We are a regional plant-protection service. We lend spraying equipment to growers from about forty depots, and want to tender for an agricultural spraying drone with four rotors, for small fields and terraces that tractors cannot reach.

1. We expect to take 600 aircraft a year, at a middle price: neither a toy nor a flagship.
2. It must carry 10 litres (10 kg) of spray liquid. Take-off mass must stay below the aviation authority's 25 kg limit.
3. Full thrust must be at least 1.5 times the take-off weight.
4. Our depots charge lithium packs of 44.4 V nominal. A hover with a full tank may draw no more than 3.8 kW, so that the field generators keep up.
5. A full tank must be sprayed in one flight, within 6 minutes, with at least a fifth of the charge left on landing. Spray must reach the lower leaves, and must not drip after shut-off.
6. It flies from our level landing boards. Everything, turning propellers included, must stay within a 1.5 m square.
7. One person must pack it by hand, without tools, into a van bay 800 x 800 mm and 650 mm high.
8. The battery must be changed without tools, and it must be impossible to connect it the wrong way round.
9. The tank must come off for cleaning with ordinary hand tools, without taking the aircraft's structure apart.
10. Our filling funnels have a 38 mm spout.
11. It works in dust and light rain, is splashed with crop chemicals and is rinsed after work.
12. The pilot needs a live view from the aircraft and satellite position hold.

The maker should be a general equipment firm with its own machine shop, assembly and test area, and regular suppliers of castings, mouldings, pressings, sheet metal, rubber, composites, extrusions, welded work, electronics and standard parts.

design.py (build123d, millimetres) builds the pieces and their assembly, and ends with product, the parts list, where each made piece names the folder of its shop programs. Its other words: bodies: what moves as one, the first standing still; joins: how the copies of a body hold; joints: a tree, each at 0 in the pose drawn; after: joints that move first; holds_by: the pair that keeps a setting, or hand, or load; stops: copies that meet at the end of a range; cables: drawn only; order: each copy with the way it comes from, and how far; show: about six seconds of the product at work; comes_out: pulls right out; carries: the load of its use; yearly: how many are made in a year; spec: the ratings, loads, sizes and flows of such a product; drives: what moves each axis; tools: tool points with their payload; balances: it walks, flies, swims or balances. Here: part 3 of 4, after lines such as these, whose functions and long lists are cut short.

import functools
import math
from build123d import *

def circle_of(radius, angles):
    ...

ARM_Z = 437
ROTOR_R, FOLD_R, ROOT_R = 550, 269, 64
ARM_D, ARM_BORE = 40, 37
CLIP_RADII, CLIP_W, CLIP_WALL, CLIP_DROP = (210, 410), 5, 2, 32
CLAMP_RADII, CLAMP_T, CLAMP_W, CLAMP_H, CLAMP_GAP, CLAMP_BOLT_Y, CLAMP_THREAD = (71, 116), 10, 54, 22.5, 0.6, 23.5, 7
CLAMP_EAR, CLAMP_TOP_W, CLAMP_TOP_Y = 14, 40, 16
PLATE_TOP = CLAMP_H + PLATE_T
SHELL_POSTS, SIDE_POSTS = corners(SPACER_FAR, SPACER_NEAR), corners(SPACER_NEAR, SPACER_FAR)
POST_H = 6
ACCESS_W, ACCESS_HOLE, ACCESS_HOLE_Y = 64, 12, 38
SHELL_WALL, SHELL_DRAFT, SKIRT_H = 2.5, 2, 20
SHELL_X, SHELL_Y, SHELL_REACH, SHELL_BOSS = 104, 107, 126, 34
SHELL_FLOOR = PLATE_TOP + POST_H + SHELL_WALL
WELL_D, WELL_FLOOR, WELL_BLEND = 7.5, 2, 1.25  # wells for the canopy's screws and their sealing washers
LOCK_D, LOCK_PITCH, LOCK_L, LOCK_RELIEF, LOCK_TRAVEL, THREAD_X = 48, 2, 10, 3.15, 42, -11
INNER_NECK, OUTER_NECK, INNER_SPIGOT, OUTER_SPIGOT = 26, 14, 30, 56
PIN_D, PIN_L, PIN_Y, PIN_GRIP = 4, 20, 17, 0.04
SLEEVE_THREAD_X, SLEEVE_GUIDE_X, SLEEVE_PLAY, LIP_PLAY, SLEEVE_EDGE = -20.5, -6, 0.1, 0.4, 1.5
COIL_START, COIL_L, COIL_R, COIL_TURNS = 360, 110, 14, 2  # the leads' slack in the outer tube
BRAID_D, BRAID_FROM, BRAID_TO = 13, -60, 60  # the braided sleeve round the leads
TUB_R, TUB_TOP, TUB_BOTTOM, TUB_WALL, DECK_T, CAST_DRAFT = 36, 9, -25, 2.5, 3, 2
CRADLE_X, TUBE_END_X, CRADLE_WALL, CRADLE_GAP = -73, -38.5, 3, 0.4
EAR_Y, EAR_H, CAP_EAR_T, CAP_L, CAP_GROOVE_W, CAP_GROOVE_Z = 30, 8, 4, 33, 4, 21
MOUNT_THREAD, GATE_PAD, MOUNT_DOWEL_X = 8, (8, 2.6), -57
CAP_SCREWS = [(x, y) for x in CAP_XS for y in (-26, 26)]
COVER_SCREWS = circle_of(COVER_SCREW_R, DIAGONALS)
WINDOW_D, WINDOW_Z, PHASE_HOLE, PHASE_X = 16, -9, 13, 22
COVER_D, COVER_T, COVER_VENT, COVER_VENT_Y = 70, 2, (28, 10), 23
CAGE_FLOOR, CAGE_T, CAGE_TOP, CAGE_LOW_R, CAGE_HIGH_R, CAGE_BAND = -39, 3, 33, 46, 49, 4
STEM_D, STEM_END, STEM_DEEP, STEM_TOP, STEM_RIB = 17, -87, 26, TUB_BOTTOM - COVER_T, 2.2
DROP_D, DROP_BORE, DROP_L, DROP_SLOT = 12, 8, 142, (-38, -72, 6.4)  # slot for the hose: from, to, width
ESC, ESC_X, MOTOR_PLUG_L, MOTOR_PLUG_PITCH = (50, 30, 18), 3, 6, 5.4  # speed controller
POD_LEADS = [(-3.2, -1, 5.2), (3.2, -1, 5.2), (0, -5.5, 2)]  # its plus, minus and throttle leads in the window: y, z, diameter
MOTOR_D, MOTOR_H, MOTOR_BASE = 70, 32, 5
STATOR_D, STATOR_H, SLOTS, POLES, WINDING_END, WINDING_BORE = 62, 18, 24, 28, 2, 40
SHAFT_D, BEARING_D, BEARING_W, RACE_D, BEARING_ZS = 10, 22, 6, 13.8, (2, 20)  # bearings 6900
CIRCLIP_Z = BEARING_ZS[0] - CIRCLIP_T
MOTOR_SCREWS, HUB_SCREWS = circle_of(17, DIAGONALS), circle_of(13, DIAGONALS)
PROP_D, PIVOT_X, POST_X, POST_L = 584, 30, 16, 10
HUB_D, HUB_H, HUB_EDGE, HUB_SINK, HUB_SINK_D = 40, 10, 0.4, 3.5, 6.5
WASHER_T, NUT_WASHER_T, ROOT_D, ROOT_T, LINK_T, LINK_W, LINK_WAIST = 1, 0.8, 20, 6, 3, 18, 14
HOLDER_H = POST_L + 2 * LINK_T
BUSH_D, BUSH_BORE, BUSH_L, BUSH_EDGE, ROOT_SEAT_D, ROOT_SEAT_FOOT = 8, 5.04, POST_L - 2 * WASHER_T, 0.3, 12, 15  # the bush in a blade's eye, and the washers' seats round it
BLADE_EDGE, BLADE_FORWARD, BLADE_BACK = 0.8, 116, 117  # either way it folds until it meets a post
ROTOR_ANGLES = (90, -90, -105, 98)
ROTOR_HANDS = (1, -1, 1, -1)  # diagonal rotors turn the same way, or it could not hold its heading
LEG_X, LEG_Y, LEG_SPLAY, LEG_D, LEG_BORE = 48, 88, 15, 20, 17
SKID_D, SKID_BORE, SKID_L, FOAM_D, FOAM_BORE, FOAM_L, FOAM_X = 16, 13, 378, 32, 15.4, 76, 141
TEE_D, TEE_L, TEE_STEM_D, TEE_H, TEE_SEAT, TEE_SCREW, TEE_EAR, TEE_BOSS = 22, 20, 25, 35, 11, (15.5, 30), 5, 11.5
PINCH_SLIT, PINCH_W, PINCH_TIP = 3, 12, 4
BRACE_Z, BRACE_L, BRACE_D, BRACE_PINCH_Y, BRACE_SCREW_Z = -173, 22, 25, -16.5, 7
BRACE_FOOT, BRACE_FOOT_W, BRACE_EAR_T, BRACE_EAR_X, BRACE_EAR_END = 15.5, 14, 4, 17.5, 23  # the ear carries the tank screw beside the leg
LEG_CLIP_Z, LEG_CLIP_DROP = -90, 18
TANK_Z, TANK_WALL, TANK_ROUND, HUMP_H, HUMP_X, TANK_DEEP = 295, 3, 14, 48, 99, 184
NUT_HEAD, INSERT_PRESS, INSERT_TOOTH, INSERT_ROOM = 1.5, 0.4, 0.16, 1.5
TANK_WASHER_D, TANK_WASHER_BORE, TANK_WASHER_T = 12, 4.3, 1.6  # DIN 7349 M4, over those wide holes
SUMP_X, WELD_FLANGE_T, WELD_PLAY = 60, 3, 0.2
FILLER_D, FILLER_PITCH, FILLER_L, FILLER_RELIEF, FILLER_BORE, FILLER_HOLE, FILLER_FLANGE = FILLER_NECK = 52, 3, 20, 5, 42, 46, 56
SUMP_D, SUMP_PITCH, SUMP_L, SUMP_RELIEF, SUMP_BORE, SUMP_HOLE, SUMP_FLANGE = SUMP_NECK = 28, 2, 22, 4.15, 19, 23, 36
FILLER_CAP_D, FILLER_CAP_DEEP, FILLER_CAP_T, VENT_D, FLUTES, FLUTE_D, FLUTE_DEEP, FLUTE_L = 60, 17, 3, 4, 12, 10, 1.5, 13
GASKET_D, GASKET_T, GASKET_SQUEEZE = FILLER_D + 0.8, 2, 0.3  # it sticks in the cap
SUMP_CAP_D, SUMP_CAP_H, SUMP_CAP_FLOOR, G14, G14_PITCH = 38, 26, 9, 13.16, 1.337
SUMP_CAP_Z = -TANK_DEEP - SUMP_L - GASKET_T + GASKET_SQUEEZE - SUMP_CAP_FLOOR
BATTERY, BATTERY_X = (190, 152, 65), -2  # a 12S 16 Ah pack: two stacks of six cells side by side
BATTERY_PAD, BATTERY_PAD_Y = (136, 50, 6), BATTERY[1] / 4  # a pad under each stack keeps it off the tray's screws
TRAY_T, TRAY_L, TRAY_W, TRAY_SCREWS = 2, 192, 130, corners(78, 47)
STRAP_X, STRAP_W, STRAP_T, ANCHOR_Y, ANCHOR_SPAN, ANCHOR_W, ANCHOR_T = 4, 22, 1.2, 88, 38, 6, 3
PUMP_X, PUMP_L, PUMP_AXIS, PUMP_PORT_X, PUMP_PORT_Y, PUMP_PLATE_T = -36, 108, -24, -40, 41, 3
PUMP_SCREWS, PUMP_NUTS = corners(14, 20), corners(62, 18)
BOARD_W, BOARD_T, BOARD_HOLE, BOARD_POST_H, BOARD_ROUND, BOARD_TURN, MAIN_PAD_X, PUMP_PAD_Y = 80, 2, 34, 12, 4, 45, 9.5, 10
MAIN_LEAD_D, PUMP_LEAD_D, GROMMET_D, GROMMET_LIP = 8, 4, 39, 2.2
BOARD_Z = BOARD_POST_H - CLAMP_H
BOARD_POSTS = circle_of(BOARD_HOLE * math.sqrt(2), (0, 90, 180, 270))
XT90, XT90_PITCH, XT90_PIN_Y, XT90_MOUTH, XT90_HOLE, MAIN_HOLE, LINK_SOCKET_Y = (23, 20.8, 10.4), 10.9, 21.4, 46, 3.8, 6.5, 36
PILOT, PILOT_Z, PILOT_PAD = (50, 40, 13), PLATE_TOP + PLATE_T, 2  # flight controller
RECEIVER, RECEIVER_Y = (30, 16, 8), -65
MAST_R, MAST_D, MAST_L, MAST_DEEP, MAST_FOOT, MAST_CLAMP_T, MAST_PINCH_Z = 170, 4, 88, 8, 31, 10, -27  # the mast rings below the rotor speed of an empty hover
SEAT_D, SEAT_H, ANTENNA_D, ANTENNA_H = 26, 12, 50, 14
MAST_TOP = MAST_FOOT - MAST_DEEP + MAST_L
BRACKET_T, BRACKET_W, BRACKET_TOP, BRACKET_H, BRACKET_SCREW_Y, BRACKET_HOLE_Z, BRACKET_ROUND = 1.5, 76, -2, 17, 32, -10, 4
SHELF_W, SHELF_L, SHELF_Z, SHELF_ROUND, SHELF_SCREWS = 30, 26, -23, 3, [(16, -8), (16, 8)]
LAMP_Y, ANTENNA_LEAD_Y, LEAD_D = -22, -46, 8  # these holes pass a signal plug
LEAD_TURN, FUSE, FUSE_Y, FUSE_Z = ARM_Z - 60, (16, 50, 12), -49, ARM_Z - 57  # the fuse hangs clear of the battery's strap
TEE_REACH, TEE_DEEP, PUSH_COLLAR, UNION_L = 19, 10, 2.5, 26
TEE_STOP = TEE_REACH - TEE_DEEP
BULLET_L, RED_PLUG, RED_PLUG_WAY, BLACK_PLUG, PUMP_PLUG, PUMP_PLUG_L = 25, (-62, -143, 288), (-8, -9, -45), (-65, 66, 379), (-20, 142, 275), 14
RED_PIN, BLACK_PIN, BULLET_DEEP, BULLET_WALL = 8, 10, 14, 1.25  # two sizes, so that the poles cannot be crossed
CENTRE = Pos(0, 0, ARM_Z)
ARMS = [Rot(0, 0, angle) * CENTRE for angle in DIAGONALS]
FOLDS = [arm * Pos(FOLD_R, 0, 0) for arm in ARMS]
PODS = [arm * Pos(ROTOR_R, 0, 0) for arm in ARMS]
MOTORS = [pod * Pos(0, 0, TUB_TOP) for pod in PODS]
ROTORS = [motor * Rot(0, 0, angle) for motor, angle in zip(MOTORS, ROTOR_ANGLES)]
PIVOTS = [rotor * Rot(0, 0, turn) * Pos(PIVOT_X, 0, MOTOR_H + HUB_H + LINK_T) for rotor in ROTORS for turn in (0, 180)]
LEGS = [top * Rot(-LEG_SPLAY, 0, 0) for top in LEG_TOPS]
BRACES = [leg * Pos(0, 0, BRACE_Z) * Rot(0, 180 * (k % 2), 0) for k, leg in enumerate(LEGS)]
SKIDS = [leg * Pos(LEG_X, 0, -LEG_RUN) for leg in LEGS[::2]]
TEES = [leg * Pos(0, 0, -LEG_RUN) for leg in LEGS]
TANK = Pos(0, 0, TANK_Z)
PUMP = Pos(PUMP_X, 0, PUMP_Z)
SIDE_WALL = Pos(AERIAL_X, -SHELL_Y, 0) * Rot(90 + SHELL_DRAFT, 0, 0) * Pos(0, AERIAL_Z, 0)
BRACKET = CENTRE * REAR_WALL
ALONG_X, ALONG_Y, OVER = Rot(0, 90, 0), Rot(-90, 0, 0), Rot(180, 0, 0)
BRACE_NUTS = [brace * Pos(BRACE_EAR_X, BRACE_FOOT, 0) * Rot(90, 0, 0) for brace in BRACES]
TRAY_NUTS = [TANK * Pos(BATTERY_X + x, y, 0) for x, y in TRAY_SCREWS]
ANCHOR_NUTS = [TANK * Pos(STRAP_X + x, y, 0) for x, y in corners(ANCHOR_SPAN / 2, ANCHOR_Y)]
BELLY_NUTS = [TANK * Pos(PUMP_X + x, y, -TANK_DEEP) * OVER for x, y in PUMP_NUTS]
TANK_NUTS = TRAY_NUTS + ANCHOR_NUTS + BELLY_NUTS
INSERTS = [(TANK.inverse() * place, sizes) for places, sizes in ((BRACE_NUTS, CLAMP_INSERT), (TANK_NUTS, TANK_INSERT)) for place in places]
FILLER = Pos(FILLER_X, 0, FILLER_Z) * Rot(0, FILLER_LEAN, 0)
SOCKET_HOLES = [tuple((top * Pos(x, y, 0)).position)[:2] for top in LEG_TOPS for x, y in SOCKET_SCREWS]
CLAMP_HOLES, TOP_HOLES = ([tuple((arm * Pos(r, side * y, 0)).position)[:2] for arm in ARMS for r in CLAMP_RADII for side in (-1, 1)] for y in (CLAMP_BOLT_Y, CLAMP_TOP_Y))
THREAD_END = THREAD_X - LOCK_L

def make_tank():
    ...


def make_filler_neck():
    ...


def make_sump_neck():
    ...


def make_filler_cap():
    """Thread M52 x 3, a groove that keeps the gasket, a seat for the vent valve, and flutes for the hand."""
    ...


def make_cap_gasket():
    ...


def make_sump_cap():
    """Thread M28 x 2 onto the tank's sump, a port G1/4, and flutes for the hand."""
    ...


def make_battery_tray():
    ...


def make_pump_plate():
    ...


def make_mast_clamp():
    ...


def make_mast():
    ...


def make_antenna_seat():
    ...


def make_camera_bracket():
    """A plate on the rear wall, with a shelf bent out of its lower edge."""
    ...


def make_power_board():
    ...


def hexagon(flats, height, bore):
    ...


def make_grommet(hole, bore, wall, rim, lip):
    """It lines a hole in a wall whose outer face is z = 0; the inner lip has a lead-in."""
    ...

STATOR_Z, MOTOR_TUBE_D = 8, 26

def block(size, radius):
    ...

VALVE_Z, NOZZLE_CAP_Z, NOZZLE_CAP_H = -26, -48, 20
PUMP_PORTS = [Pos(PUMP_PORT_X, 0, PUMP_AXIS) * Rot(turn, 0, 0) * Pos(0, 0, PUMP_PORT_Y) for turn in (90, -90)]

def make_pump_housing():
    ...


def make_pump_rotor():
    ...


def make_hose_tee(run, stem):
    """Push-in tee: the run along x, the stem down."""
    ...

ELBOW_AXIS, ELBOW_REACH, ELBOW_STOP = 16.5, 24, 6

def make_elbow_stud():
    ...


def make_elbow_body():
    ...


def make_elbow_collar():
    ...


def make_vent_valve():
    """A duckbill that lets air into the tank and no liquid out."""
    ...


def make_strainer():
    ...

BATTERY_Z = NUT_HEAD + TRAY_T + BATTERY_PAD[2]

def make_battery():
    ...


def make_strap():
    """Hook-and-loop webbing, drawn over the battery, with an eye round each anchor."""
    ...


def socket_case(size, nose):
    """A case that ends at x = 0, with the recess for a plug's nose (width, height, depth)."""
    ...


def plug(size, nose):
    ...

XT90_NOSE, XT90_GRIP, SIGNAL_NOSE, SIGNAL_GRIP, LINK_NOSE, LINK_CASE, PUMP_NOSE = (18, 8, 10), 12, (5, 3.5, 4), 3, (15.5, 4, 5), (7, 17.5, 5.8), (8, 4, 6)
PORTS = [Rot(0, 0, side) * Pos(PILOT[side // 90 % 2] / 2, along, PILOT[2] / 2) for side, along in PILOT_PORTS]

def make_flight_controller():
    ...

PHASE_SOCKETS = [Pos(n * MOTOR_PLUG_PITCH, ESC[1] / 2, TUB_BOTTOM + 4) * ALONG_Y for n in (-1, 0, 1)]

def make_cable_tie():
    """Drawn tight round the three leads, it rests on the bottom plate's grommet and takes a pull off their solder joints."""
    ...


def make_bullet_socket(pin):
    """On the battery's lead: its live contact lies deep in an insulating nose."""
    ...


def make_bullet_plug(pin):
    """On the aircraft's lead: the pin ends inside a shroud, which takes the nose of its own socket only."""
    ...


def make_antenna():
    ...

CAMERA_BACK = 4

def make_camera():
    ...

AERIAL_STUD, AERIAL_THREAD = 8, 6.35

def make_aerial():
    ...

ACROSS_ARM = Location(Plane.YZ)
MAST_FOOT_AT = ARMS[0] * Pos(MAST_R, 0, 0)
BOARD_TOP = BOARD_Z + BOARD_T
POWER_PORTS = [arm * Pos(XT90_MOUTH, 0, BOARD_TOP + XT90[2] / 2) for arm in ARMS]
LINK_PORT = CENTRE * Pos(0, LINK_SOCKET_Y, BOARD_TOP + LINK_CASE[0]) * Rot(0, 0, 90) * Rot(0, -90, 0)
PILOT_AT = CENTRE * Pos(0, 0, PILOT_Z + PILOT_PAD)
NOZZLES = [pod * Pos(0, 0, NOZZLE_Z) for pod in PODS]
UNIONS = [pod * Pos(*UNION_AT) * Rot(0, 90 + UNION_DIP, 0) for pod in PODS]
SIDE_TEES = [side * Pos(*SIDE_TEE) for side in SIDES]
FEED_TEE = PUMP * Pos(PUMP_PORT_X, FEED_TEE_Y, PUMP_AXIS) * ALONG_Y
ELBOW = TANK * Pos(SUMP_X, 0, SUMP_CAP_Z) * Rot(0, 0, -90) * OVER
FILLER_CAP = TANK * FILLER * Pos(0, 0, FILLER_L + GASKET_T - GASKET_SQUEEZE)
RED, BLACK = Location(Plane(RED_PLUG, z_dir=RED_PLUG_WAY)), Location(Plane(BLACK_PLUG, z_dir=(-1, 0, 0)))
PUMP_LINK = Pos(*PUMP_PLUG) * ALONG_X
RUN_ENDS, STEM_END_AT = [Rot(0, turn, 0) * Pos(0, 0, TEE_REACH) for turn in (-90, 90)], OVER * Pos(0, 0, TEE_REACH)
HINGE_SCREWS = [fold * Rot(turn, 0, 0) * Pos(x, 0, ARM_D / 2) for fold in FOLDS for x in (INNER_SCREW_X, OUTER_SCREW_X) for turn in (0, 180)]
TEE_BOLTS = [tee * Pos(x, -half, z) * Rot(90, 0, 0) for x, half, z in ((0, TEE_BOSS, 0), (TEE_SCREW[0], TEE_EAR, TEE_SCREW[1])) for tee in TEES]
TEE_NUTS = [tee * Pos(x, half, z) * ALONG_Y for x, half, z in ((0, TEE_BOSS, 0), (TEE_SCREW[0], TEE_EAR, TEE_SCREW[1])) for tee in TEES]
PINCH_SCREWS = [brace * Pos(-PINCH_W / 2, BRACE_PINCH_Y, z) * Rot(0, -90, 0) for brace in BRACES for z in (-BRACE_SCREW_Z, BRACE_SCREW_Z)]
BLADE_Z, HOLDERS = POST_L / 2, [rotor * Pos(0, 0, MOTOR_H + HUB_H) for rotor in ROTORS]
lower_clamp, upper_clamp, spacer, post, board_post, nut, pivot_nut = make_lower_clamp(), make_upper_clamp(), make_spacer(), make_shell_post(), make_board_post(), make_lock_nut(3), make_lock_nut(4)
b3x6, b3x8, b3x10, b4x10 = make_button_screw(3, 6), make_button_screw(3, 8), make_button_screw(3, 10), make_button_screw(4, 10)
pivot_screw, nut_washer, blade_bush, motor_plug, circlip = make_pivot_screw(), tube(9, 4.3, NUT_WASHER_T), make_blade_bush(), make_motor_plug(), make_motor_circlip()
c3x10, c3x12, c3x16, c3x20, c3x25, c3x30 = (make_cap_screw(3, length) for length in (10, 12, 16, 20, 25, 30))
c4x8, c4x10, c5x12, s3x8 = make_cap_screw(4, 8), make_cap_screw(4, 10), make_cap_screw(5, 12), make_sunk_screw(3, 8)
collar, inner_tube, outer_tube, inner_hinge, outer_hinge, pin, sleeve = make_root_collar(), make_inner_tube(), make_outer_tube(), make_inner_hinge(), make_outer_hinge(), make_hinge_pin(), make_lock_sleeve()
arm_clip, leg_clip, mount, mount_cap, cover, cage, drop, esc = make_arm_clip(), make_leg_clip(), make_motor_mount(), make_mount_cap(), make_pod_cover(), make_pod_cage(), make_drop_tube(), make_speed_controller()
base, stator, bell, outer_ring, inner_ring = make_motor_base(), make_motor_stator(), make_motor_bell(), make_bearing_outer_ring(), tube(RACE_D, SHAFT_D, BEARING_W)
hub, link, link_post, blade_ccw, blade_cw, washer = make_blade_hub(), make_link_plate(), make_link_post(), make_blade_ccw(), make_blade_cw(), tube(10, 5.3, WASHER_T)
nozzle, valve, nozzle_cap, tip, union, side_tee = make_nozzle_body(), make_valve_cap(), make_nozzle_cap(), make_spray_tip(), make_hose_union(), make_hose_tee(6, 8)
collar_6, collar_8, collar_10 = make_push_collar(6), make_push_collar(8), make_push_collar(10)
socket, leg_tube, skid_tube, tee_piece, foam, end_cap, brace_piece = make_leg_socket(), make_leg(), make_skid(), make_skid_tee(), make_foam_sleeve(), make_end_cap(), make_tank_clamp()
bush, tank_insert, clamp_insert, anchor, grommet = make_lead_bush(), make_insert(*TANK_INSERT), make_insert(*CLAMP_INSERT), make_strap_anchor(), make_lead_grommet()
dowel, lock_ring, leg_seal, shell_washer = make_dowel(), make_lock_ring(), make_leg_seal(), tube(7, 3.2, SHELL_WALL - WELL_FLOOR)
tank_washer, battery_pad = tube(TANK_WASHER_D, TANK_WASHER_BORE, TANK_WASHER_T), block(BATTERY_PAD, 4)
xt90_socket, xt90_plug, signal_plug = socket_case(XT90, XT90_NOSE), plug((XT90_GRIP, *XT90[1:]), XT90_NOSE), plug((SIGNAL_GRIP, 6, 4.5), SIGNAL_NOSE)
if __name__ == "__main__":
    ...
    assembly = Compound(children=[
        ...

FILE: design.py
        *[CENTRE * Pos(0, 0, z) * grommet for z in (SHELL_WALL - SHELL_FLOOR, -CLAMP_H)],  # Grommet

        BRACKET * Pos(0, ANTENNA_LEAD_Y, BRACKET_HOLE_Z) * ALONG_X * make_grommet(LEAD_D, 3, SHELL_WALL, 9.4, 1.5),  # Antenna grommet-1
        BRACKET * Pos(BRACKET_T, 0, BRACKET_HOLE_Z) * ALONG_X * make_grommet(LEAD_D, 3, SHELL_WALL + BRACKET_T, 9.4, 1.5),  # Camera grommet-1
        CENTRE * Pos(0, 0, GROMMET_LIP - CLAMP_H) * make_cable_tie(),  # Cable tie-1
        Pos(-MAIN_PAD_X, FUSE_Y, FUSE_Z - FUSE[2] / 2) * block(FUSE, 4),  # Main fuse-1
        *[arm * Pos(r, 0, 0) * Rot(180, 0, 0) * ACROSS_ARM * lower_clamp for arm in ARMS for r in CLAMP_RADII],  # Lower clamp
        *[arm * Pos(r, 0, 0) * ACROSS_ARM * upper_clamp for arm in ARMS for r in CLAMP_RADII],  # Upper clamp
        *[CENTRE * Pos(x, y, CLAMP_EAR) * c3x20 for x, y in CLAMP_HOLES],  # Clamp bolt
        *[CENTRE * Pos(x, y, PLATE_TOP) * b3x8 for x, y in TOP_HOLES],  # Top screw
        *[CENTRE * Pos(x, y) * spacer for x, y in SHELL_POSTS + SIDE_POSTS],  # Spacer
        *[CENTRE * Rot(turn, 0, 0) * Pos(x, y, PLATE_TOP) * post for turn in (180, 0) for x, y in SHELL_POSTS],  # Shell post
        *[CENTRE * Rot(turn, 0, 0) * Pos(x, y, SHELL_FLOOR) * b3x6 for turn in (180, 0) for x, y in SHELL_POSTS],  # Shell screw
        *[CENTRE * Pos(x, y, PLATE_TOP + POST_H + WELL_FLOOR) * shell_washer for x, y in SHELL_POSTS],  # Shell washer
        *[CENTRE * Pos(x, y, -PLATE_TOP) * OVER * b3x8 for x, y in SIDE_POSTS + BOARD_POSTS + CLAMP_HOLES],  # Plate screw
        *[CENTRE * Pos(x, y, PILOT_Z) * b3x10 for x, y in SIDE_POSTS],  # Access screw
        *[CENTRE * Pos(x, y, -CLAMP_H) * board_post for x, y in BOARD_POSTS],  # Board post
        CENTRE * Pos(0, 0, BOARD_Z) * Rot(0, 0, BOARD_TURN) * make_power_board(),  # Power board-1
        *[CENTRE * Pos(x, y, BOARD_TOP) * b3x6 for x, y in BOARD_POSTS],  # Board screw
        *[port * xt90_socket for port in POWER_PORTS],  # Power socket
        *[port * xt90_plug for port in POWER_PORTS],  # Power plug
        LINK_PORT * socket_case(LINK_CASE, LINK_NOSE),  # Link socket-1
        LINK_PORT * plug((SIGNAL_GRIP, *LINK_CASE[1:]), LINK_NOSE),  # Link plug-1
        CENTRE * Pos(0, 0, PILOT_Z) * block((PILOT[0] - 6, PILOT[1] - 6, PILOT_PAD), 2),  # Foam pad-1
        PILOT_AT * make_flight_controller(),  # Flight controller-1
        *[PILOT_AT * port * signal_plug for port in PORTS],  # Signal plug
        CENTRE * Pos(0, RECEIVER_Y, -CLAMP_H) * block(RECEIVER, 2),  # Receiver-1
        CENTRE * SIDE_WALL * Rot(0, 0, 12) * make_aerial(),  # Aerial-1
        CENTRE * SIDE_WALL * Pos(0, 0, -SHELL_WALL) * OVER * hexagon(8, 2, AERIAL_THREAD),  # Aerial nut-1
        BRACKET * make_camera_bracket(),  # Camera bracket-1
        *[BRACKET * Pos(BRACKET_T, y, BRACKET_HOLE_Z) * ALONG_X * b3x10 for y in (-BRACKET_SCREW_Y, BRACKET_SCREW_Y)],  # Bracket screw
        *[BRACKET * Pos(-SHELL_WALL, y, BRACKET_HOLE_Z) * Rot(0, -90, 0) * nut for y in (-BRACKET_SCREW_Y, BRACKET_SCREW_Y)],  # Bracket nut
        BRACKET * make_camera(),  # Camera-1
        *[BRACKET * Pos(x, y, SHELF_Z - BRACKET_T) * OVER * b3x6 for x, y in SHELF_SCREWS],  # Camera screw
        BRACKET * Pos(BRACKET_T, LAMP_Y, BRACKET_HOLE_Z) * ALONG_X * block((14, 11, 9), 3),  # Status lamp-1
        MAST_FOOT_AT * ACROSS_ARM * make_mast_clamp(),  # Mast clamp-1
        MAST_FOOT_AT * Pos(0, -PINCH_W / 2, MAST_PINCH_Z) * Rot(90, 0, 0) * c3x12,  # Mast screw-1
        MAST_FOOT_AT * Pos(0, 0, MAST_TOP) * make_mast(),  # Mast-1
        MAST_FOOT_AT * Pos(0, 0, MAST_TOP) * make_antenna_seat(),  # Antenna seat-1
        MAST_FOOT_AT * Pos(0, 0, MAST_TOP + SEAT_H - MAST_DEEP) * make_antenna(),  # Antenna-1
        *[arm * Pos(SHELL_REACH, 0, 0) * ALONG_X * collar for arm in ARMS],  # Root collar
        *[arm * Pos(ROOT_R, 0, 0) * ALONG_X * inner_tube for arm in ARMS],  # Inner tube
        *[fold * inner_hinge for fold in FOLDS],  # Inner hinge
        *[fold * outer_hinge for fold in FOLDS],  # Outer hinge
        *[fold * Pos(0, PIN_Y, -PIN_L / 2) * pin for fold in FOLDS],  # Hinge pin
        *[fold * sleeve for fold in FOLDS],  # Lock sleeve
        *[fold * Pos(THREAD_END - LOCK_RELIEF / 2, 0, 0) * ALONG_X * lock_ring for fold in FOLDS],  # Sleeve O-ring
        *[arm * Pos(CLAMP_RADII[0], 0, -CLAMP_H) * dowel for arm in ARMS],  # Root dowel
        *[pod * Pos(MOUNT_DOWEL_X, 0, -ARM_D / 2 - CRADLE_WALL) * dowel for pod in PODS],  # Mount dowel
        *[fold * Pos(OUTER_NECK, 0, 0) * ALONG_X * outer_tube for fold in FOLDS],  # Outer tube
        *[place * b3x6 for place in HINGE_SCREWS],  # Hinge screw
        *[arm * Pos(r, 0, 0) * ALONG_X * arm_clip for arm in ARMS for r in CLIP_RADII],  # Arm clip
        *[pod * mount for pod in PODS],  # Motor mount
        *[pod * Pos(6 - TUB_R, 0, WINDOW_Z) * ALONG_X * bush for pod in PODS],  # Lead bush
        *[pod * mount_cap for pod in PODS],  # Mount cap
        *[pod * Pos(x, y, CRADLE_GAP + CAP_EAR_T) * c3x10 for pod in PODS for x, y in CAP_SCREWS],  # Mount screw
        *[pod * Pos(0, 0, TUB_BOTTOM - COVER_T) * cover for pod in PODS],  # Pod cover
        *[pod * esc for pod in PODS],  # Speed controller
        *[pod * place * motor_plug for pod in PODS for place in PHASE_SOCKETS],  # Motor plug
        *[pod * cage for pod in PODS],  # Pod cage
        *[pod * Pos(x, y, CAGE_FLOOR) * OVER * c3x20 for pod in PODS for x, y in COVER_SCREWS],  # Cage screw
        *[motor * base for motor in MOTORS],  # Motor base
        *[motor * stator for motor in MOTORS],  # Motor stator
        *[motor * Pos(0, 0, z) * outer_ring for motor in MOTORS for z in BEARING_ZS],  # Motor bearing outer ring
        *[motor * Pos(0, 0, z) * inner_ring for motor in MOTORS for z in BEARING_ZS],  # Motor bearing inner ring
        *[rotor * bell for rotor in ROTORS],  # Motor bell
        *[rotor * Pos(0, 0, CIRCLIP_Z) * circlip for rotor in ROTORS],  # Motor circlip
        *[motor * Pos(x, y, -DECK_T) * OVER * c4x8 for motor in MOTORS for x, y in MOTOR_SCREWS],  # Motor screw
        *[rotor * Pos(0, 0, MOTOR_H) * hub for rotor in ROTORS],  # Blade hub
        *[rotor * Pos(x, y, MOTOR_H + HUB_H - HUB_SINK) * c3x10 for rotor in ROTORS for x, y in HUB_SCREWS],  # Hub screw
        *[place * Pos(0, 0, z) * washer for place in PIVOTS for z in (0, WASHER_T + BUSH_L)],  # Blade washer
        *[place * Pos(0, 0, BLADE_Z) * blade_ccw for k, place in enumerate(PIVOTS) if ROTOR_HANDS[k // 2] > 0],  # Blade CCW
        *[place * Pos(0, 0, BLADE_Z) * blade_cw for k, place in enumerate(PIVOTS) if ROTOR_HANDS[k // 2] < 0],  # Blade CW
        *[place * Pos(0, 0, BLADE_Z) * blade_bush for place in PIVOTS],  # Blade bush
        *[holder * Pos(0, 0, z) * link for z in (0, LINK_T + POST_L) for holder in HOLDERS],  # Link plate
        *[holder * Pos(x, 0, LINK_T) * link_post for holder in HOLDERS for x in (-POST_X, POST_X)],  # Link post
        *[holder * Pos(x, 0, HOLDER_H) * c3x25 for holder in HOLDERS for x in (-POST_X, POST_X)],  # Link screw
        *[place * Pos(0, 0, POST_L + LINK_T) * pivot_screw for place in PIVOTS],  # Pivot screw
        *[place * Pos(0, 0, -LINK_T) * OVER * nut_washer for place in PIVOTS],  # Pivot washer
        *[place * Pos(0, 0, -LINK_T - NUT_WASHER_T) * OVER * pivot_nut for place in PIVOTS],  # Pivot nut
        *[pod * Pos(0, 0, STEM_END + STEM_DEEP) * drop for pod in PODS],  # Drop tube
        *[place * nozzle for place in NOZZLES],  # Nozzle body
        *[place * Pos(0, 0, VALVE_Z) * valve for place in NOZZLES],  # Valve cap
        *[place * Pos(0, 0, NOZZLE_CAP_Z) * nozzle_cap for place in NOZZLES],  # Nozzle cap
        *[place * Pos(0, 0, NOZZLE_CAP_Z) * tip for place in NOZZLES],  # Spray tip
        *[place * union for place in UNIONS],  # Hose union
        *[place * OVER * Pos(0, 0, UNION_L / 2) * collar_6 for place in UNIONS],  # Union collar
        *[leg * socket for leg in LEGS],  # Leg socket
        *[leg * leg_seal for leg in LEGS],  # Leg seal
        *[CENTRE * Pos(x, y, -CLAMP_H) * c4x10 for x, y in SOCKET_HOLES],  # Socket screw
        *[tee * Pos(0, 0, TEE_SEAT) * leg_tube for tee in TEES],  # Leg
        *[leg * Pos(0, 0, LEG_CLIP_Z) * Rot(0, 0, 180 * (1 - k % 2)) * leg_clip for k, leg in enumerate(LEGS)],  # Leg clip
        *[brace * brace_piece for brace in BRACES],  # Tank clamp
        *[place * c3x12 for place in PINCH_SCREWS],  # Pinch screw
        *[tee * tee_piece for tee in TEES],  # Skid tee
        *[place * c3x30 for place in TEE_BOLTS[:4]],  # Skid bolt
        *[place * c3x16 for place in TEE_BOLTS[4:]],  # Tee bolt
        *[place * nut for place in TEE_NUTS],  # Tee nut
        *[skid * Rot(0, 0, 90) * Rot(90, 0, 0) * Pos(0, 0, -SKID_L / 2) * skid_tube for skid in SKIDS],  # Skid
        *[skid * Pos(x - FOAM_L / 2, 0, 0) * ALONG_X * foam for skid in SKIDS for x in (-FOAM_X, 0, FOAM_X)],  # Foam sleeve
        *[skid * Rot(0, turn, 0) * Pos(0, 0, SKID_L / 2) * end_cap for skid in SKIDS for turn in (-90, 90)],  # End cap
        TANK * make_tank(),  # Tank-1
        *[place * tank_insert for place in TANK_NUTS],  # Tank insert
        *[place * clamp_insert for place in BRACE_NUTS],  # Flank insert
        *[place * Pos(0, 0, BRACE_EAR_T) * c5x12 for place in BRACE_NUTS],  # Flank screw
        *[place * Pos(0, 0, NUT_HEAD + t) * tank_washer for places, t in ((TRAY_NUTS, TRAY_T), (BELLY_NUTS, PUMP_PLATE_T)) for place in places],  # Tank washer
        *[place * Pos(0, 0, NUT_HEAD + t) * b4x10 for places, t in ((TRAY_NUTS, TRAY_T + TANK_WASHER_T), (ANCHOR_NUTS, ANCHOR_T), (BELLY_NUTS, PUMP_PLATE_T + TANK_WASHER_T)) for place in places],  # Tank screw
        TANK * FILLER * make_filler_neck(),  # Filler neck-1
        TANK * Pos(SUMP_X, 0, -TANK_DEEP) * OVER * make_sump_neck(),  # Sump neck-1
        FILLER_CAP * make_filler_cap(),  # Filler cap-1
        FILLER_CAP * Pos(0, 0, -GASKET_T) * make_cap_gasket(),  # Cap gasket-1
        FILLER_CAP * make_vent_valve(),  # Vent valve-1
        TANK * Pos(SUMP_X, 0, SUMP_CAP_Z) * make_sump_cap(),  # Sump cap-1
        TANK * Pos(SUMP_X, 0, SUMP_CAP_Z + SUMP_CAP_FLOOR) * make_strainer(),  # Strainer-1
        ELBOW * make_elbow_stud(),  # Elbow stud-1
        ELBOW * make_elbow_body(),  # Elbow body-1
        ELBOW * make_elbow_collar(),  # Elbow collar-1
        TANK * Pos(BATTERY_X, 0, NUT_HEAD) * make_battery_tray(),  # Battery tray-1
        *[TANK * Pos(BATTERY_X, y, NUT_HEAD + TRAY_T) * battery_pad for y in (-BATTERY_PAD_Y, BATTERY_PAD_Y)],  # Battery pad
        TANK * Pos(BATTERY_X, 0, BATTERY_Z) * make_battery(),  # Battery-1
        *[TANK * Pos(STRAP_X, y, NUT_HEAD) * anchor for y in (-ANCHOR_Y, ANCHOR_Y)],  # Strap anchor
        TANK * Pos(STRAP_X, 0, 0) * make_strap(),  # Strap-1
        PUMP * make_pump_plate(),  # Pump plate-1
        *[PUMP * Pos(x, y, PUMP_PLATE_T) * s3x8 for x, y in PUMP_SCREWS],  # Pump screw
        PUMP * make_pump_housing(),  # Pump housing-1
        PUMP * Pos(0, 0, PUMP_AXIS) * make_pump_rotor(),  # Pump rotor-1
        PUMP * PUMP_PORTS[0] * collar_10,  # Pump inlet collar-1
        PUMP * PUMP_PORTS[1] * collar_8,  # Pump outlet collar-1
        FEED_TEE * make_hose_tee(8, 8),  # Feed tee-1
        *[FEED_TEE * end * collar_8 for end in (*RUN_ENDS, STEM_END_AT)],  # Feed tee collar
        *[place * side_tee for place in SIDE_TEES],  # Side tee
        *[place * end * collar_6 for place in SIDE_TEES for end in RUN_ENDS],  # Side tee collar
        *[place * STEM_END_AT * collar_8 for place in SIDE_TEES],  # Side tee inlet collar
        RED * make_bullet_socket(RED_PIN),  # Red socket-1
        RED * make_bullet_plug(RED_PIN),  # Red plug-1
        BLACK * make_bullet_socket(BLACK_PIN),  # Black socket-1
        BLACK * make_bullet_plug(BLACK_PIN),  # Black plug-1
        PUMP_LINK * socket_case((PUMP_PLUG_L, 10, 6), PUMP_NOSE),  # Pump socket-1
        PUMP_LINK * plug((PUMP_PLUG_L, 10, 6), PUMP_NOSE),  # Pump plug-1
    ])


# ---------------------------------------------------------------- the product
def at(place, x=0, y=0, z=0):
    return (place * Pos(x, y, z)).position


def way(place, x=0, y=0, z=0):
    return at(place, x, y, z) - place.position


def copies(name, first, last=None):
    return [f"{name}-{n}" for n in range(first, (last or first) + 1)]


def share(name, k, each=1):
    """The copies that belong to arm, leg or side k."""
    return copies(name, k * each + 1, (k + 1) * each)


def put(names, towards=None, travel=40):
    return {"put": names} if towards is None else {"put": names, "from": list(towards), "travel": travel}


def made(name, material, finish, **more):
    return {name: {"folder": name.lower().replace(" ", "_"), "material": material, "finish": finish, **more}}


def bought(name, sold_as, material, finish, grams, **more):
    return {name: {"bought": sold_as, "material": material, "finish": finish, "grams": grams, **more}}


def standard(sold_as, *names, finish="stainless steel"):
    return {name: {"bought": sold_as, "finish": finish} for name in names}


def thread(male, d, pitch, start, end):
    return {"male": male, "d": d, "pitch": pitch, "from": list(start), "to": list(end)}


def tapped(d, pitch, places, start, end):
    return [thread(False, d, pitch, (x, y, start), (x, y, end)) for x, y in places]


def line(d, finish, points, k=None):
    """A cable or hose along a polyline whose corners are rounded as far as its legs allow; on arm k, what lies beyond the fold swings with it."""
    points = [Vector(p) for p in points]
    legs = [b - a for a, b in zip(points, points[1:])]
    room = [leg.length / (1 if n in (0, len(legs) - 1) else 2) for n, leg in enumerate(legs)]
    stops = [(points[0], legs[0])]
    for n, corner in enumerate(points[1:-1]):
        cut = min(room[n], room[n + 1])
        stops += [(corner - legs[n].normalized() * cut, legs[n]), (corner + legs[n + 1].normalized() * cut, legs[n + 1])]
    stops.append((points[-1], legs[-1]))
    stops = [stop for n, stop in enumerate(stops) if n in (0, len(stops) - 1) or min((stop[0] - other[0]).length for other in (stops[n - 1], stops[-1])) > 2]
    beyond = lambda p: k is not None and (p - FOLDS[k].position).dot(way(FOLDS[k], 1)) > 0
    return {"d": d, "finish": finish, "through": [[f"arm {k + 1}" if beyond(p) else "frame", list(p), list(along.normalized())] for p, along in stops]}


Z, X, Y = Vector(0, 0, 1), Vector(1, 0, 0), Vector(0, 1, 0)
FOUR = range(4)
CARBON, ALLOY, STRONG_ALLOY, NYLON, ANODISED = "phenolic laminate", "aluminium 6061-T6", "aluminium 7075-T6", "PA6-GF30", "black anodised"
MOTOR = "brushless outrunner motor 6218, 180 KV, 44.4 V, 35 A continuous, 55 A peak, shaft 10"
NOZZLE = "sprayer nozzle 110-015 with anti-drip valve, push-in port for 6 mm tube and clamp for a 12 mm lance, 7 bar"
PUMP_UNIT = "brushless motor 12S 44.4 V 60 W with controller and diaphragm pump head, 4 L/min at 3.5 bar, with relief valve, IP67"
ELBOW_UNIT, UNION_UNIT = "push-in elbow G1/4 with sealing ring, 10 mm tube, swivelling, 10 bar", "push-in union, 6 mm tube, 10 bar"
FEED_UNIT, SIDE_UNIT = "push-in union tee, 8 mm tube, 10 bar", "push-in reducing tee, 6 x 8 x 6 mm tube, 10 bar"
BLADES = [f"Blade {'CCW' if ROTOR_HANDS[n // 2] > 0 else 'CW'}-{n // 4 * 2 + n % 2 + 1}" for n in range(8)]
BLADE_BUSHES = copies("Blade bush", 1, len(BLADES))
BLADE_JOINTS = [f"blade {n // 2 + 1}{'ab'[n % 2]}" for n in range(8)]
BLADE_RANGES = [[-BLADE_BACK, BLADE_FORWARD] if ROTOR_HANDS[n // 2] > 0 else [-BLADE_FORWARD, BLADE_BACK] for n in range(8)]
STOWED = {name: max(-90, min(90, (-ROTOR_ANGLES[n // 2] - 180 * (n % 2)) % 360 - 180)) for n, name in enumerate(BLADE_JOINTS)}  # the blades lie back along their arm
UNLOCKED = 360 * LOCK_TRAVEL / LOCK_PITCH
NOZZLE_PARTS, MOTOR_PARTS = ("Nozzle body", "Valve cap", "Nozzle cap", "Spray tip"), ("Motor base", "Motor stator", "Motor bell", "Motor circlip")


def arm_steps(k):
    out, screws, clips = way(ARMS[k], 1), share("Hinge screw", k, 4), share("Arm clip", k, 2)
    mast = [put(["Mast clamp-1"], -out, 120), put(["Mast screw-1"], way(ARMS[k], y=-1), 20)] if k == 0 else []
    return [put(share("Inner hinge", k)), put(share("Sleeve O-ring", k), -out), put(share("Outer hinge", k), out, 20), put(share("Hinge pin", k), Z), put(share("Outer tube", k), out, 60), put(share("Lock sleeve", k), out, 280),
            put(share("Inner tube", k), -out), put(screws[::2], Z, 15), put(screws[1::2], -Z, 15), put(clips[1:], out, 110), put(clips[:1], -out, 160), *mast, put(share("Root collar", k), -out, 75)]


def pod_steps(k):
    motor = [name for part in MOTOR_PARTS for name in share(part, k)] + share("Motor bearing outer ring", k, 2) + share("Motor bearing inner ring", k, 2)
    return [put(share("Motor mount", k)), put(share("Mount dowel", k), -Z, 15), {"put": share("Lead bush", k), "path": [list(way(PODS[k], 12)), [0, 0, -30]]}, put(motor, Z), put(share("Motor screw", k, 4), -Z, 45),
            {"group": f"controller {k + 1}", "steps": [put(share("Pod cover", k)), put(share("Speed controller", k), Z, 20), put(share("Motor plug", k, 3), way(PODS[k], y=1), 15)]}, put([f"@controller {k + 1}"], -Z, 30),
            put(share("Pod cage", k), -Z, 70), put(share("Cage screw", k, 4), -Z, 70), put(share("Drop tube", k), -Z), put([name for part in NOZZLE_PARTS for name in share(part, k)], -Z, 25)]


def propeller_steps(k):
    washers = share("Blade washer", k, 4)
    blades = [step for n in (2 * k, 2 * k + 1) for step in ({"group": BLADE_JOINTS[n], "steps": [put([BLADE_BUSHES[n]]), put([BLADES[n]], Z, 15)]}, put([f"@{BLADE_JOINTS[n]}"], Z, 30))]
    return [put(share("Link plate", k)), put(washers[::2] + share("Link post", k, 2), Z, 20), *blades, put(washers[1::2], Z, 20), put(share("Link plate", k + 4), Z, 20),
            put(share("Pivot screw", k, 2), Z, 30), put(share("Pivot washer", k, 2), -Z, 15), put(share("Pivot nut", k, 2), -Z, 15)]


def skid_steps(k):
    along, out, tees, foams = way(SKIDS[k], 1), way(SKIDS[k], y=-1), share("Skid tee", k, 2), share("Foam sleeve", k, 3)
    return [put(share("Skid", k)), put(foams[1:2], along, 240), put(tees[:1], -along, 165), put(tees[1:], along, 165), put(share("Skid bolt", k, 2), out, 45), put(share("Tee nut", k, 2), -out, 15),
            put(foams[:1], -along, 100), put(foams[2:], along, 100), put(share("End cap", k, 2)[:1], -along, 20), put(share("End cap", k, 2)[1:], along, 20)]


REAR, SIDE = way(BRACKET, 1), way(SIDE_WALL, z=1)
SHELL_STEPS = [put(["Lower shell-1"]), put(["Grommet-1"], -Z, 15), put(["Aerial-1"], SIDE, 20), put(["Aerial nut-1"], -SIDE, 15), put(["Camera bracket-1"], REAR, 20), put(copies("Bracket screw", 1, 2), REAR, 35),
               put(copies("Bracket nut", 1, 2), -REAR, 15), put(["Antenna grommet-1", "Camera grommet-1"], REAR, 35), put(["Camera-1"], REAR), put(copies("Camera screw", 1, 2), way(BRACKET, z=-1), 15), put(["Status lamp-1"], REAR, 35)]
INSERT_COPIES = copies("Flank insert", 1, len(BRACE_NUTS)) + copies("Tank insert", 1, len(TANK_NUTS))
TANK_STEPS = [{"group": "tank", "steps": [put(["Tank-1"]), *[put([name], way(place, z=1), 15) for name, (place, _) in zip(INSERT_COPIES, INSERTS)],
                                          put(["Filler neck-1"], way(FILLER, z=1), 15), put(["Sump neck-1"], -Z, 15)]}, put(["@tank"]),
              put(["Battery tray-1", *copies("Strap anchor", 1, 2)], Z, 60), put(copies("Tank washer", 1, 4), Z, 60), put(copies("Tank screw", 1, 8), Z, 60), put(copies("Battery pad", 1, 2), Z, 60),
              {"group": "pump", "steps": [put(["Pump housing-1", "Pump rotor-1", "Pump inlet collar-1", "Pump outlet collar-1"]), put(["Pump plate-1"], Z, 15), put(copies("Pump screw", 1, 4), Z, 15)]}, put(["@pump"], -Z),
              put(copies("Tank washer", 5, 8), -Z, 65), put(copies("Tank screw", 9, 12), -Z, 65),
              {"group": "outlet", "steps": [put(["Sump cap-1"]), put(["Strainer-1"], Z, 25), put(["Elbow stud-1", "Elbow body-1", "Elbow collar-1"], -Z, 15)]}, put(["@outlet"], -Z, 65),
              {"group": "cap", "steps": [put(["Filler cap-1"]), put(["Cap gasket-1"], -Z, 25), put(["Vent valve-1"], Z, 15)]}, put(["@cap"], way(FILLER, z=1), 25)]
GEAR_STEPS = [*[step for k in FOUR for step in ({"group": f"socket {k + 1}", "steps": [put(share("Leg socket", k)), put(share("Leg seal", k), way(LEGS[k], z=1), 25)]}, put([f"@socket {k + 1}"], way(LEGS[k], z=-1), 25))],
              put(copies("Socket screw", 1, 12), Z, 70),
              *[put(share(name, k), way(LEGS[k], z=-1), travel) for k in FOUR for name, travel in (("Leg", 30), ("Leg clip", 330), ("Tank clamp", 250))],
              # With its four screws out, the tank drops clear of the legs and slides out over the skids
              {"group": "sprayer", "steps": TANK_STEPS}, {"put": ["@sprayer"], "path": [[0, 0, -45], [300, 0, 0]]}, *[put(share("Flank screw", k), way(BRACE_NUTS[k], z=1), 45) for k in FOUR],
              *[put(share("Pinch screw", k, 2), way(PINCH_SCREWS[2 * k], z=1), 25) for k in FOUR],
              *[step for k in (0, 1) for step in ({"group": f"skid {k + 1}", "steps": skid_steps(k)}, put([f"@skid {k + 1}"], way(SKIDS[k], z=-1)),
                                                  put(share("Tee bolt", k, 2), way(SKIDS[k], y=-1), 30), put(share("Tee nut", k + 2, 2), way(SKIDS[k], y=1), 15))]]
FITTINGS = [["Feed tee-1", *copies("Feed tee collar", 1, 3)], *[share("Side tee", k) + share("Side tee collar", k, 2) + share("Side tee inlet collar", k) for k in (0, 1)], *[share("Hose union", k) + share("Union collar", k) for k in FOUR]]

ORDER = [
    put(["Bottom plate-1"]), put(["Grommet-2"], Z, 15), put(copies("Spacer", 1, 8) + copies("Board post", 1, 4) + copies("Lower clamp", 1, 8), Z), put(copies("Shell post", 1, 4) + copies("Plate screw", 1, 24), -Z, 15),
    put(copies("Root dowel", 1, 4), Z), put(["Receiver-1"], Z, 60),
    {"group": "board", "steps": [put(["Power board-1"]), put([*copies("Power socket", 1, 4), "Link socket-1"], Z, 15)]}, put(["@board"], Z), put(copies("Board screw", 1, 4), Z), {"put": ["Cable tie-1"], "in_place": "tied"},
    *[step for k in FOUR for step in ({"group": f"arm {k + 1}", "steps": arm_steps(k)}, put([f"@arm {k + 1}"], Z, 70))],
    put(copies("Upper clamp", 1, 8), Z), put(copies("Clamp bolt", 1, 16), Z), put(["Top plate-1"], Z), put(copies("Top screw", 1, 16), Z, 15), put(copies("Shell post", 5, 8), Z, 15),
    {"group": "lower shell", "steps": SHELL_STEPS}, put(["@lower shell"], -Z, 50), put(copies("Shell screw", 1, 4), -Z, 15),
    *GEAR_STEPS,
    *[{"put": share("Power plug", k), "path": [list(way(ARMS[k], 30)), [0, 0, -BOARD_TOP - XT90[2] / 2], list(way(ARMS[k], ROTOR_R - ROOT_R))]} for k in FOUR],  # each pod's plug is drawn through its arm
    *[step for k in FOUR for step in ({"group": f"pod {k + 1}", "steps": pod_steps(k)}, put([f"@pod {k + 1}"], -Z, 70), put(share("Mount cap", k), Z), put(share("Mount screw", k, 4), Z, 50))],
    put(["Link plug-1"], Z, 50),
    put(["Access plate-1"], Z, 20), put(copies("Access screw", 1, 4), Z, 20), put(["Foam pad-1"], Z, 20), put(["Flight controller-1"], Z, 20),
    *[{"put": share("Signal plug", n), "path": [list(way(port, SIGNAL_NOSE[2] + 1)), [0, 0, 20]]} for n, port in enumerate(PORTS)],
    put(["Canopy-1"], Z, 70), put(copies("Shell washer", 1, 4), Z, 30), put(copies("Shell screw", 5, 8), Z, 30), put(["Mast-1"], Z), put(["Antenna seat-1"], Z, 20), put(["Antenna-1"], Z, 20),
    *[put(names, -Z, 30) for names in FITTINGS],
    put(copies("Blade hub", 1, 4), Z, 20), put(copies("Hub screw", 1, 16), Z, 20), *[step for k in FOUR for step in ({"group": f"propeller {k + 1}", "steps": propeller_steps(k)}, put([f"@propeller {k + 1}"], Z, 30))],
    put(copies("Link screw", 1, 8), Z, 30),
    put(["Main fuse-1"], -Y, 120), put(["Battery-1"], -X, 240), {"put": ["Strap-1"], "in_place": "threaded"},
    put(["Pump socket-1"], Y, 60), put(["Pump plug-1"], -Z, 15), put(["Black plug-1"], -X, 120), put(["Black socket-1"], -X, 60), put(["Red plug-1"], -Y, 60), put(["Red socket-1"], way(RED, z=1), 20),
]


def arm_lines(k):
    """Power pair, signal lead, phase leads and hose of one arm. The fold draws 43 mm of each lead out of the outer tube, where it lies coiled.
    A stiff braided sleeve, shrunk onto the three leads at both ends, guards them across the fold and pushes them back as the arm straightens."""
    arm, pod, motor = ARMS[k], PODS[k], MOTORS[k]
    coil = lambda y, z: [at(arm, COIL_START + COIL_L * n / (6 * COIL_TURNS), *circle_of(COIL_R, [math.degrees(math.atan2(z, y)) + 60 * n])[0]) for n in range(6 * COIL_TURNS + 1)]
    through_arm = lambda y, z: [at(arm, 100, y, z), at(arm, FOLD_R + BRAID_TO - 10, y, z), at(arm, FOLD_R + BRAID_TO + 10, y, z), *coil(y, z)]
    port = PILOT_AT * PORTS[k]
    drop_at = at(port, 17)
    signal = [at(port, SIGNAL_GRIP), drop_at, Vector(drop_at.X, 1.4 * drop_at.Y, ARM_Z + 8), at(arm, 55, 0, 6)]
    leg, side = LEGS[(1, 2, 3, 0)[k]], (1, -1, 1, -1)[k]
    tee = SIDE_TEES[(0, 1, 1, 0)[k]]
    eye = lambda z: at(leg, side * LEG_CLIP_DROP, 0, z)
    hose = [at(tee, side * TEE_STOP), at(tee, side * (LEG_X + LEG_CLIP_DROP + 2)), eye(BRACE_Z - 15), eye(LEG_CLIP_Z + 35), at(arm, 165, -side * 10, -CLIP_DROP - 10), at(arm, CLIP_RADII[0] - 22, 0, -CLIP_DROP),
            at(arm, CLIP_RADII[0] + 22, 0, -CLIP_DROP), at(arm, 310, 0, -CLIP_DROP - 22), at(arm, CLIP_RADII[1] - 25, 0, -CLIP_DROP), at(arm, CLIP_RADII[1] + 25, 0, -CLIP_DROP), at(UNIONS[k], z=-48), at(UNIONS[k], z=-1)]
    slot = STEM_END + STEM_DEEP + DROP_SLOT[0]
    starts = [[at(POWER_PORTS[k], XT90_GRIP, pole * XT90_PITCH / 2)] for pole in (-1, 1)] + [signal]  # plus, minus, throttle
    to_controller = lambda y, z: [*through_arm(y, z + 2), at(pod, TUBE_END_X - 18, y, WINDOW_Z + z), at(pod, TUBE_END_X, y, WINDOW_Z + z), at(pod, ESC_X - ESC[0] / 2, y, WINDOW_Z + z)]
    phase = lambda y, socket: [*[at(pod * socket, 0, -up, MOTOR_PLUG_L + out) for up, out in ((0, 0), (0, 8), (19, 8), (19, y - 12.5))], at(pod, PHASE_X, y, TUB_BOTTOM + 23), at(motor, PHASE_X, y, STATOR_Z - WINDING_END)]
    return [*[line(d, colour, start + to_controller(y, z), k) for colour, start, (y, z, d) in zip(("red silicone", "black silicone", "white plastic"), starts, POD_LEADS)],
            line(BRAID_D, "black fabric", [at(FOLDS[k], BRAID_FROM), at(FOLDS[k], BRAID_TO)], k),
            *[line(4.2, "black silicone", phase(y, socket), k) for y, socket in zip((-4.2, 0, 4.2), PHASE_SOCKETS)],
            line(6, "clear", hose, k), line(6, "clear", [at(UNIONS[k], z=1), at(UNIONS[k], z=UNION_L / 2 + 17), at(pod, 0, 0, slot - 26), at(NOZZLES[k], z=-TEE_DEEP)], k)]


def to_port(n, reach):
    return [at(PILOT_AT * PORTS[n], reach), at(PILOT_AT * PORTS[n], SIGNAL_GRIP)]


def in_body(*points):
    return [at(CENTRE, *p) for p in points]


def down_from_board(x, y):
    """Straight through both grommets, to where the lead turns under the shell."""
    return [*in_body((x, y, BOARD_Z), (x, y, BOARD_Z - 1)), (x, y, LEAD_TURN)]


# Rails
# 44.4 V (50.4 V full), 86 A in a hover with a full tank, 38 A with an empty one, 222 A peak: battery (12S 16 Ah 25C, 400 A) > two 6 AWG leads > shrouded bullet plugs (250 A, 400 A peak), the red one anti-spark
#   > slow 200 A fuse, which carries the peak for minutes > power board.
#   These plugs are the isolator
#   4 x 55 A: power board > keyed XT90 > 10 AWG pair in the arm, potted into the 80 A speed controller > three plugged 12 AWG phase leads (45 A rms) > stator. No encoder, no brake.
#   Throttle: flight controller > keyed plug > signal lead in the arm, potted likewise. The arm's plugs are fitted once the leads are through the pod's window.
#   1.4 A: power board, 5 A fuse > pump lead and its plug > the pump's own controller; the third core brings its speed signal.
# 5 V, 2 A: converter on the power board > link lead, with two cores and contacts for each pole, battery voltage and pump signal > flight controller (gyroscopes, accelerometers, barometer),
#   which feeds the receiver, the satellite antenna with its compass, the status lamp and the camera, each by one lead. Receiver > coaxial lead > aerial.
# Liquid: sump > strainer > elbow > 10 mm hose > pump > 8 mm hoses > feed tee > two side tees > four 6 mm hoses > unions > nozzles, 1.5 to 2.5 L/min in all.
BATTERY_END, LEAD_Z = BATTERY_X - BATTERY[0] / 2, TANK_Z + 40
ANTENNA_SIDE = at(MAST_FOOT_AT, z=MAST_TOP + SEAT_H - MAST_DEEP + 6) + X * (ANTENNA_D / 2)
CABLES = [
    *[cable for k in FOUR for cable in arm_lines(k)],
    line(MAIN_LEAD_D, "black silicone", [*in_body((-MAIN_PAD_X, 0, BOARD_Z)), (-MAIN_PAD_X, 0, FUSE_Z), (-MAIN_PAD_X, FUSE_Y + FUSE[1] / 2, FUSE_Z)]),  # plus
    line(MAIN_LEAD_D, "black silicone", [(-MAIN_PAD_X, FUSE_Y - FUSE[1] / 2, FUSE_Z), (-MAIN_PAD_X, -98, FUSE_Z), (-20, -125, 338), at(RED, z=-BULLET_L - 26), at(RED, z=-BULLET_L)]),
    line(MAIN_LEAD_D, "black silicone", [at(RED, z=BULLET_L), at(RED, z=BULLET_L + 24), (-112, -122, 241), (-106, -119, LEAD_Z), (-130, -18, LEAD_Z), (BATTERY_END, -18, LEAD_Z)]),  # the pack's own lead, plugged in
    line(MAIN_LEAD_D, "black silicone", [*down_from_board(MAIN_PAD_X, 0), at(BLACK, z=-BULLET_L - 50), at(BLACK, z=-BULLET_L)]),
    line(MAIN_LEAD_D, "black silicone", [at(BLACK, z=BULLET_L), at(BLACK, z=BULLET_L + 32), (-124, 18, LEAD_Z), (BATTERY_END, 18, LEAD_Z)]),
    line(PUMP_LEAD_D, "black rubber", [*down_from_board(0, PUMP_PAD_Y), (0, 90, LEAD_TURN), at(PUMP_LINK, -PUMP_PLUG_L - 60), at(PUMP_LINK, -PUMP_PLUG_L)]),
    line(PUMP_LEAD_D, "black rubber", [at(PUMP_LINK, PUMP_PLUG_L), at(PUMP_LINK, PUMP_PLUG_L + 30), (-18, 158, 165), at(PUMP, 42, 62, PUMP_AXIS), at(PUMP, 42, 20, PUMP_AXIS)]),
    line(3, "black rubber", [at(LINK_PORT, SIGNAL_GRIP), *to_port(7, LINK_SOCKET_Y - PILOT[1] / 2)]),
    line(3, "black rubber", [*in_body((7, RECEIVER_Y + 3, RECEIVER[2] - CLAMP_H), (7, RECEIVER_Y + 3, 2), (0, -ACCESS_HOLE_Y, 14)), *to_port(8, ACCESS_HOLE_Y - PILOT[1] / 2)]),
    line(1.8, "grey plastic", [*in_body((0, RECEIVER_Y - RECEIVER[1] / 2, -18), (0, -89, -16)), at(CENTRE * SIDE_WALL, z=-AERIAL_STUD - 11), at(CENTRE * SIDE_WALL, z=-AERIAL_STUD)]),
    line(3, "black rubber", [ANTENNA_SIDE, ANTENNA_SIDE + Vector(15, 4, -2), (136, -84, 486), at(BRACKET, 20, ANTENNA_LEAD_Y, BRACKET_HOLE_Z), at(BRACKET, -14, ANTENNA_LEAD_Y, BRACKET_HOLE_Z), *in_body((56, -8, 2)), *to_port(4, 24)]),
    line(3, "black rubber", [at(BRACKET, BRACKET_T, LAMP_Y, BRACKET_HOLE_Z), at(BRACKET, -15, LAMP_Y, BRACKET_HOLE_Z), *in_body((85, -3, -2), (52, 0, 8)), *to_port(5, 22)]),
    line(3, "black rubber", [at(BRACKET, CAMERA_BACK, 0, BRACKET_HOLE_Z), at(BRACKET, -26, 0, BRACKET_HOLE_Z), *in_body((52, 7, 2)), *to_port(6, 24)]),
    line(10, "clear", [at(ELBOW, ELBOW_STOP, 0, ELBOW_AXIS), at(ELBOW, ELBOW_REACH + 60, 0, ELBOW_AXIS), at(PUMP * PUMP_PORTS[0], z=50), at(PUMP * PUMP_PORTS[0], z=-TEE_DEEP)]),
    line(8, "clear", [at(PUMP * PUMP_PORTS[1], z=-TEE_DEEP), at(FEED_TEE, z=-TEE_STOP)]),
    line(8, "clear", [at(FEED_TEE, -TEE_STOP), at(FEED_TEE, -TEE_REACH - 30), (-112, -40, 48), (-60, -125, 48), at(SIDE_TEES[0], z=-85), at(SIDE_TEES[0], z=-TEE_STOP)]),
    line(8, "clear", [at(FEED_TEE, TEE_STOP), at(FEED_TEE, TEE_REACH + 45), at(SIDE_TEES[1], z=-85), at(SIDE_TEES[1], z=-TEE_STOP)]),
]

product = {
    "name": "Crop-spraying quadcopter, 10 litres",
    "yearly": 600,
    "pieces": {
        **made("Canopy", "ASA", "white plastic"), **made("Lower shell", "ASA", "white plastic"), **made("Root collar", "rubber EPDM", "black rubber"),
        **{name: entry for piece in ("Bottom plate", "Top plate", "Access plate", "Battery tray", "Inner tube", "Outer tube", "Drop tube", "Leg", "Skid") for name, entry in made(piece, CARBON, "black carbon fibre").items()},
        **{name: entry for piece in ("Lower clamp", "Upper clamp", "Blade hub", "Leg socket", "Mast clamp", "Antenna seat") for name, entry in made(piece, ALLOY, ANODISED).items()},
        **{name: entry for piece in ("Pod cover", "Link plate", "Strap anchor", "Pump plate", "Camera bracket") for name, entry in made(piece, "aluminium 5052-H32", ANODISED).items()},
        **{name: entry for piece in ("Pod cage", "Blade CCW", "Blade CW", "Skid tee") for name, entry in made(piece, NYLON, "black plastic").items()},
        **made("Spacer", ALLOY, "red anodised"), **made("Mount cap", "aluminium 6063-T6", ANODISED), **made("Tank clamp", "aluminium 6063-T6", ANODISED), **made("Motor mount", "aluminium A380", "black paint"),
        **made("Mast", STRONG_ALLOY, ANODISED), **made("Inner hinge", STRONG_ALLOY, ANODISED, threads=[thread(True, LOCK_D, LOCK_PITCH, (THREAD_X, 0, 0), (THREAD_END, 0, 0))]), **made("Outer hinge", STRONG_ALLOY, ANODISED),
        **made("Lock sleeve", "aluminium 6063-T6", ANODISED, threads=[thread(False, LOCK_D, LOCK_PITCH, (SLEEVE_THREAD_X, 0, 0), (SLEEVE_GUIDE_X - LOCK_RELIEF, 0, 0))]),
        **made("Arm clip", "rubber EPDM", "black rubber"), **made("Leg clip", "rubber EPDM", "black rubber"), **made("End cap", "rubber EPDM", "black rubber"), **made("Foam sleeve", "foam", "#33353b foam"), **made("Leg seal", "foam", "black foam"),
        **made("Tank", "HDPE", "white plastic"), **made("Filler neck", "HDPE", "white plastic", threads=[thread(True, FILLER_D, FILLER_PITCH, (0, 0, FILLER_L), (0, 0, WELD_FLANGE_T + FILLER_RELIEF))]),
        **made("Sump neck", "HDPE", "white plastic", threads=[thread(True, SUMP_D, SUMP_PITCH, (0, 0, SUMP_L), (0, 0, WELD_FLANGE_T + SUMP_RELIEF))]),
        **made("Filler cap", "PP", "white plastic", threads=[thread(False, FILLER_D, FILLER_PITCH, (0, 0, -FILLER_CAP_DEEP), (0, 0, -FILLER_RELIEF))]), **made("Cap gasket", "rubber FKM", "black rubber"),
        **made("Sump cap", "acetal (POM)", "white plastic", threads=[thread(False, SUMP_D, SUMP_PITCH, (0, 0, SUMP_CAP_H), (0, 0, SUMP_CAP_FLOOR + SUMP_RELIEF))]), **made("Power board", "FR4", "green"),
        # Every screw in a tapped hole or insert is set with medium thread locker, which is not listed as a join
        **standard("ISO10511 M3", "Bracket nut", "Tee nut"), **standard("ISO7380 M3x6", "Shell screw", "Board screw", "Camera screw"),
        **standard("ISO7380 M3x6", "Hinge screw", finish="black stainless steel"), **standard("ISO7380 M3x8", "Plate screw", "Top screw"), **standard("ISO7380 M3x10", "Access screw", "Bracket screw"), **standard("ISO7380 M4x10", "Tank screw"),
        **standard("ISO4762 M3x10", "Mount screw", "Hub screw"), **standard("ISO4762 M3x12", "Mast screw", "Pinch screw"), **standard("ISO4762 M3x16", "Tee bolt"), **standard("ISO4762 M3x20", "Cage screw", "Clamp bolt"),
        **standard("ISO4762 M3x25", "Link screw"), **standard("ISO4762 M5x12", "Flank screw"), **standard("ISO2338 3x6", "Root dowel", "Mount dowel"),
        **standard("ORING 45x2", "Sleeve O-ring", finish="black rubber"), **standard("NYLON M3", "Shell washer", finish="white plastic"),
        **standard("ISO4762 M3x30", "Skid bolt"), **standard("ISO4762 M4x8", "Motor screw"), **standard("ISO4762 M4x10", "Socket screw"), **standard("ISO10642 M3x8", "Pump screw"),
        **standard("ISO7089 M4", "Pivot washer", finish="black stainless steel"), **standard("ISO10511 M4", "Pivot nut", finish="black stainless steel"),
        **bought("Hinge pin", "coiled spring pin ISO 8748 4 x 20, heavy duty, stainless", "stainless spring steel 301", "stainless steel", 1.4),
        **bought("Pivot screw", "shoulder screw 5 x 15, M4, 12.9, black zinc flake", "alloy steel 12.9", "blackened steel", 4.8, threads=[thread(True, 4, 0.7, (0, 0, -17), (0, 0, -23))]),
        **bought("Link post", "aluminium round spacer M3 x 10, plain, outside 6", "aluminium", ANODISED, 0.55),
        **bought("Tank washer", "heavy washer DIN 7349 M4, 12 x 1.6, stainless", "stainless steel 316", "black stainless steel", 1.25),
        **bought("Blade washer", "ptfe washer M5, 5.3 x 10 x 1", "ptfe", "black plastic", 0.12), **bought("Blade bush", "brass bush 5 x 8 x 8, knurled for moulding in", "brass", "brass", 2),
        **bought("Shell post", "male-female hexagon standoff M3 x 6 + 6, 5.5 across flats, brass", "brass", "nickel", 1.4, threads=[thread(True, 3, 0.5, (0, 0, -0.75), (0, 0, -6)), thread(False, 3, 0.5, (0, 0, POST_H), (0, 0, 1.5))]),
        **bought("Board post", "hexagon standoff M3 x 12, female-female, 5.5 across flats, brass", "brass", "nickel", 2.1, threads=[thread(False, 3, 0.5, (0, 0, end), (0, 0, BOARD_POST_H / 2)) for end in (0, BOARD_POST_H)]),
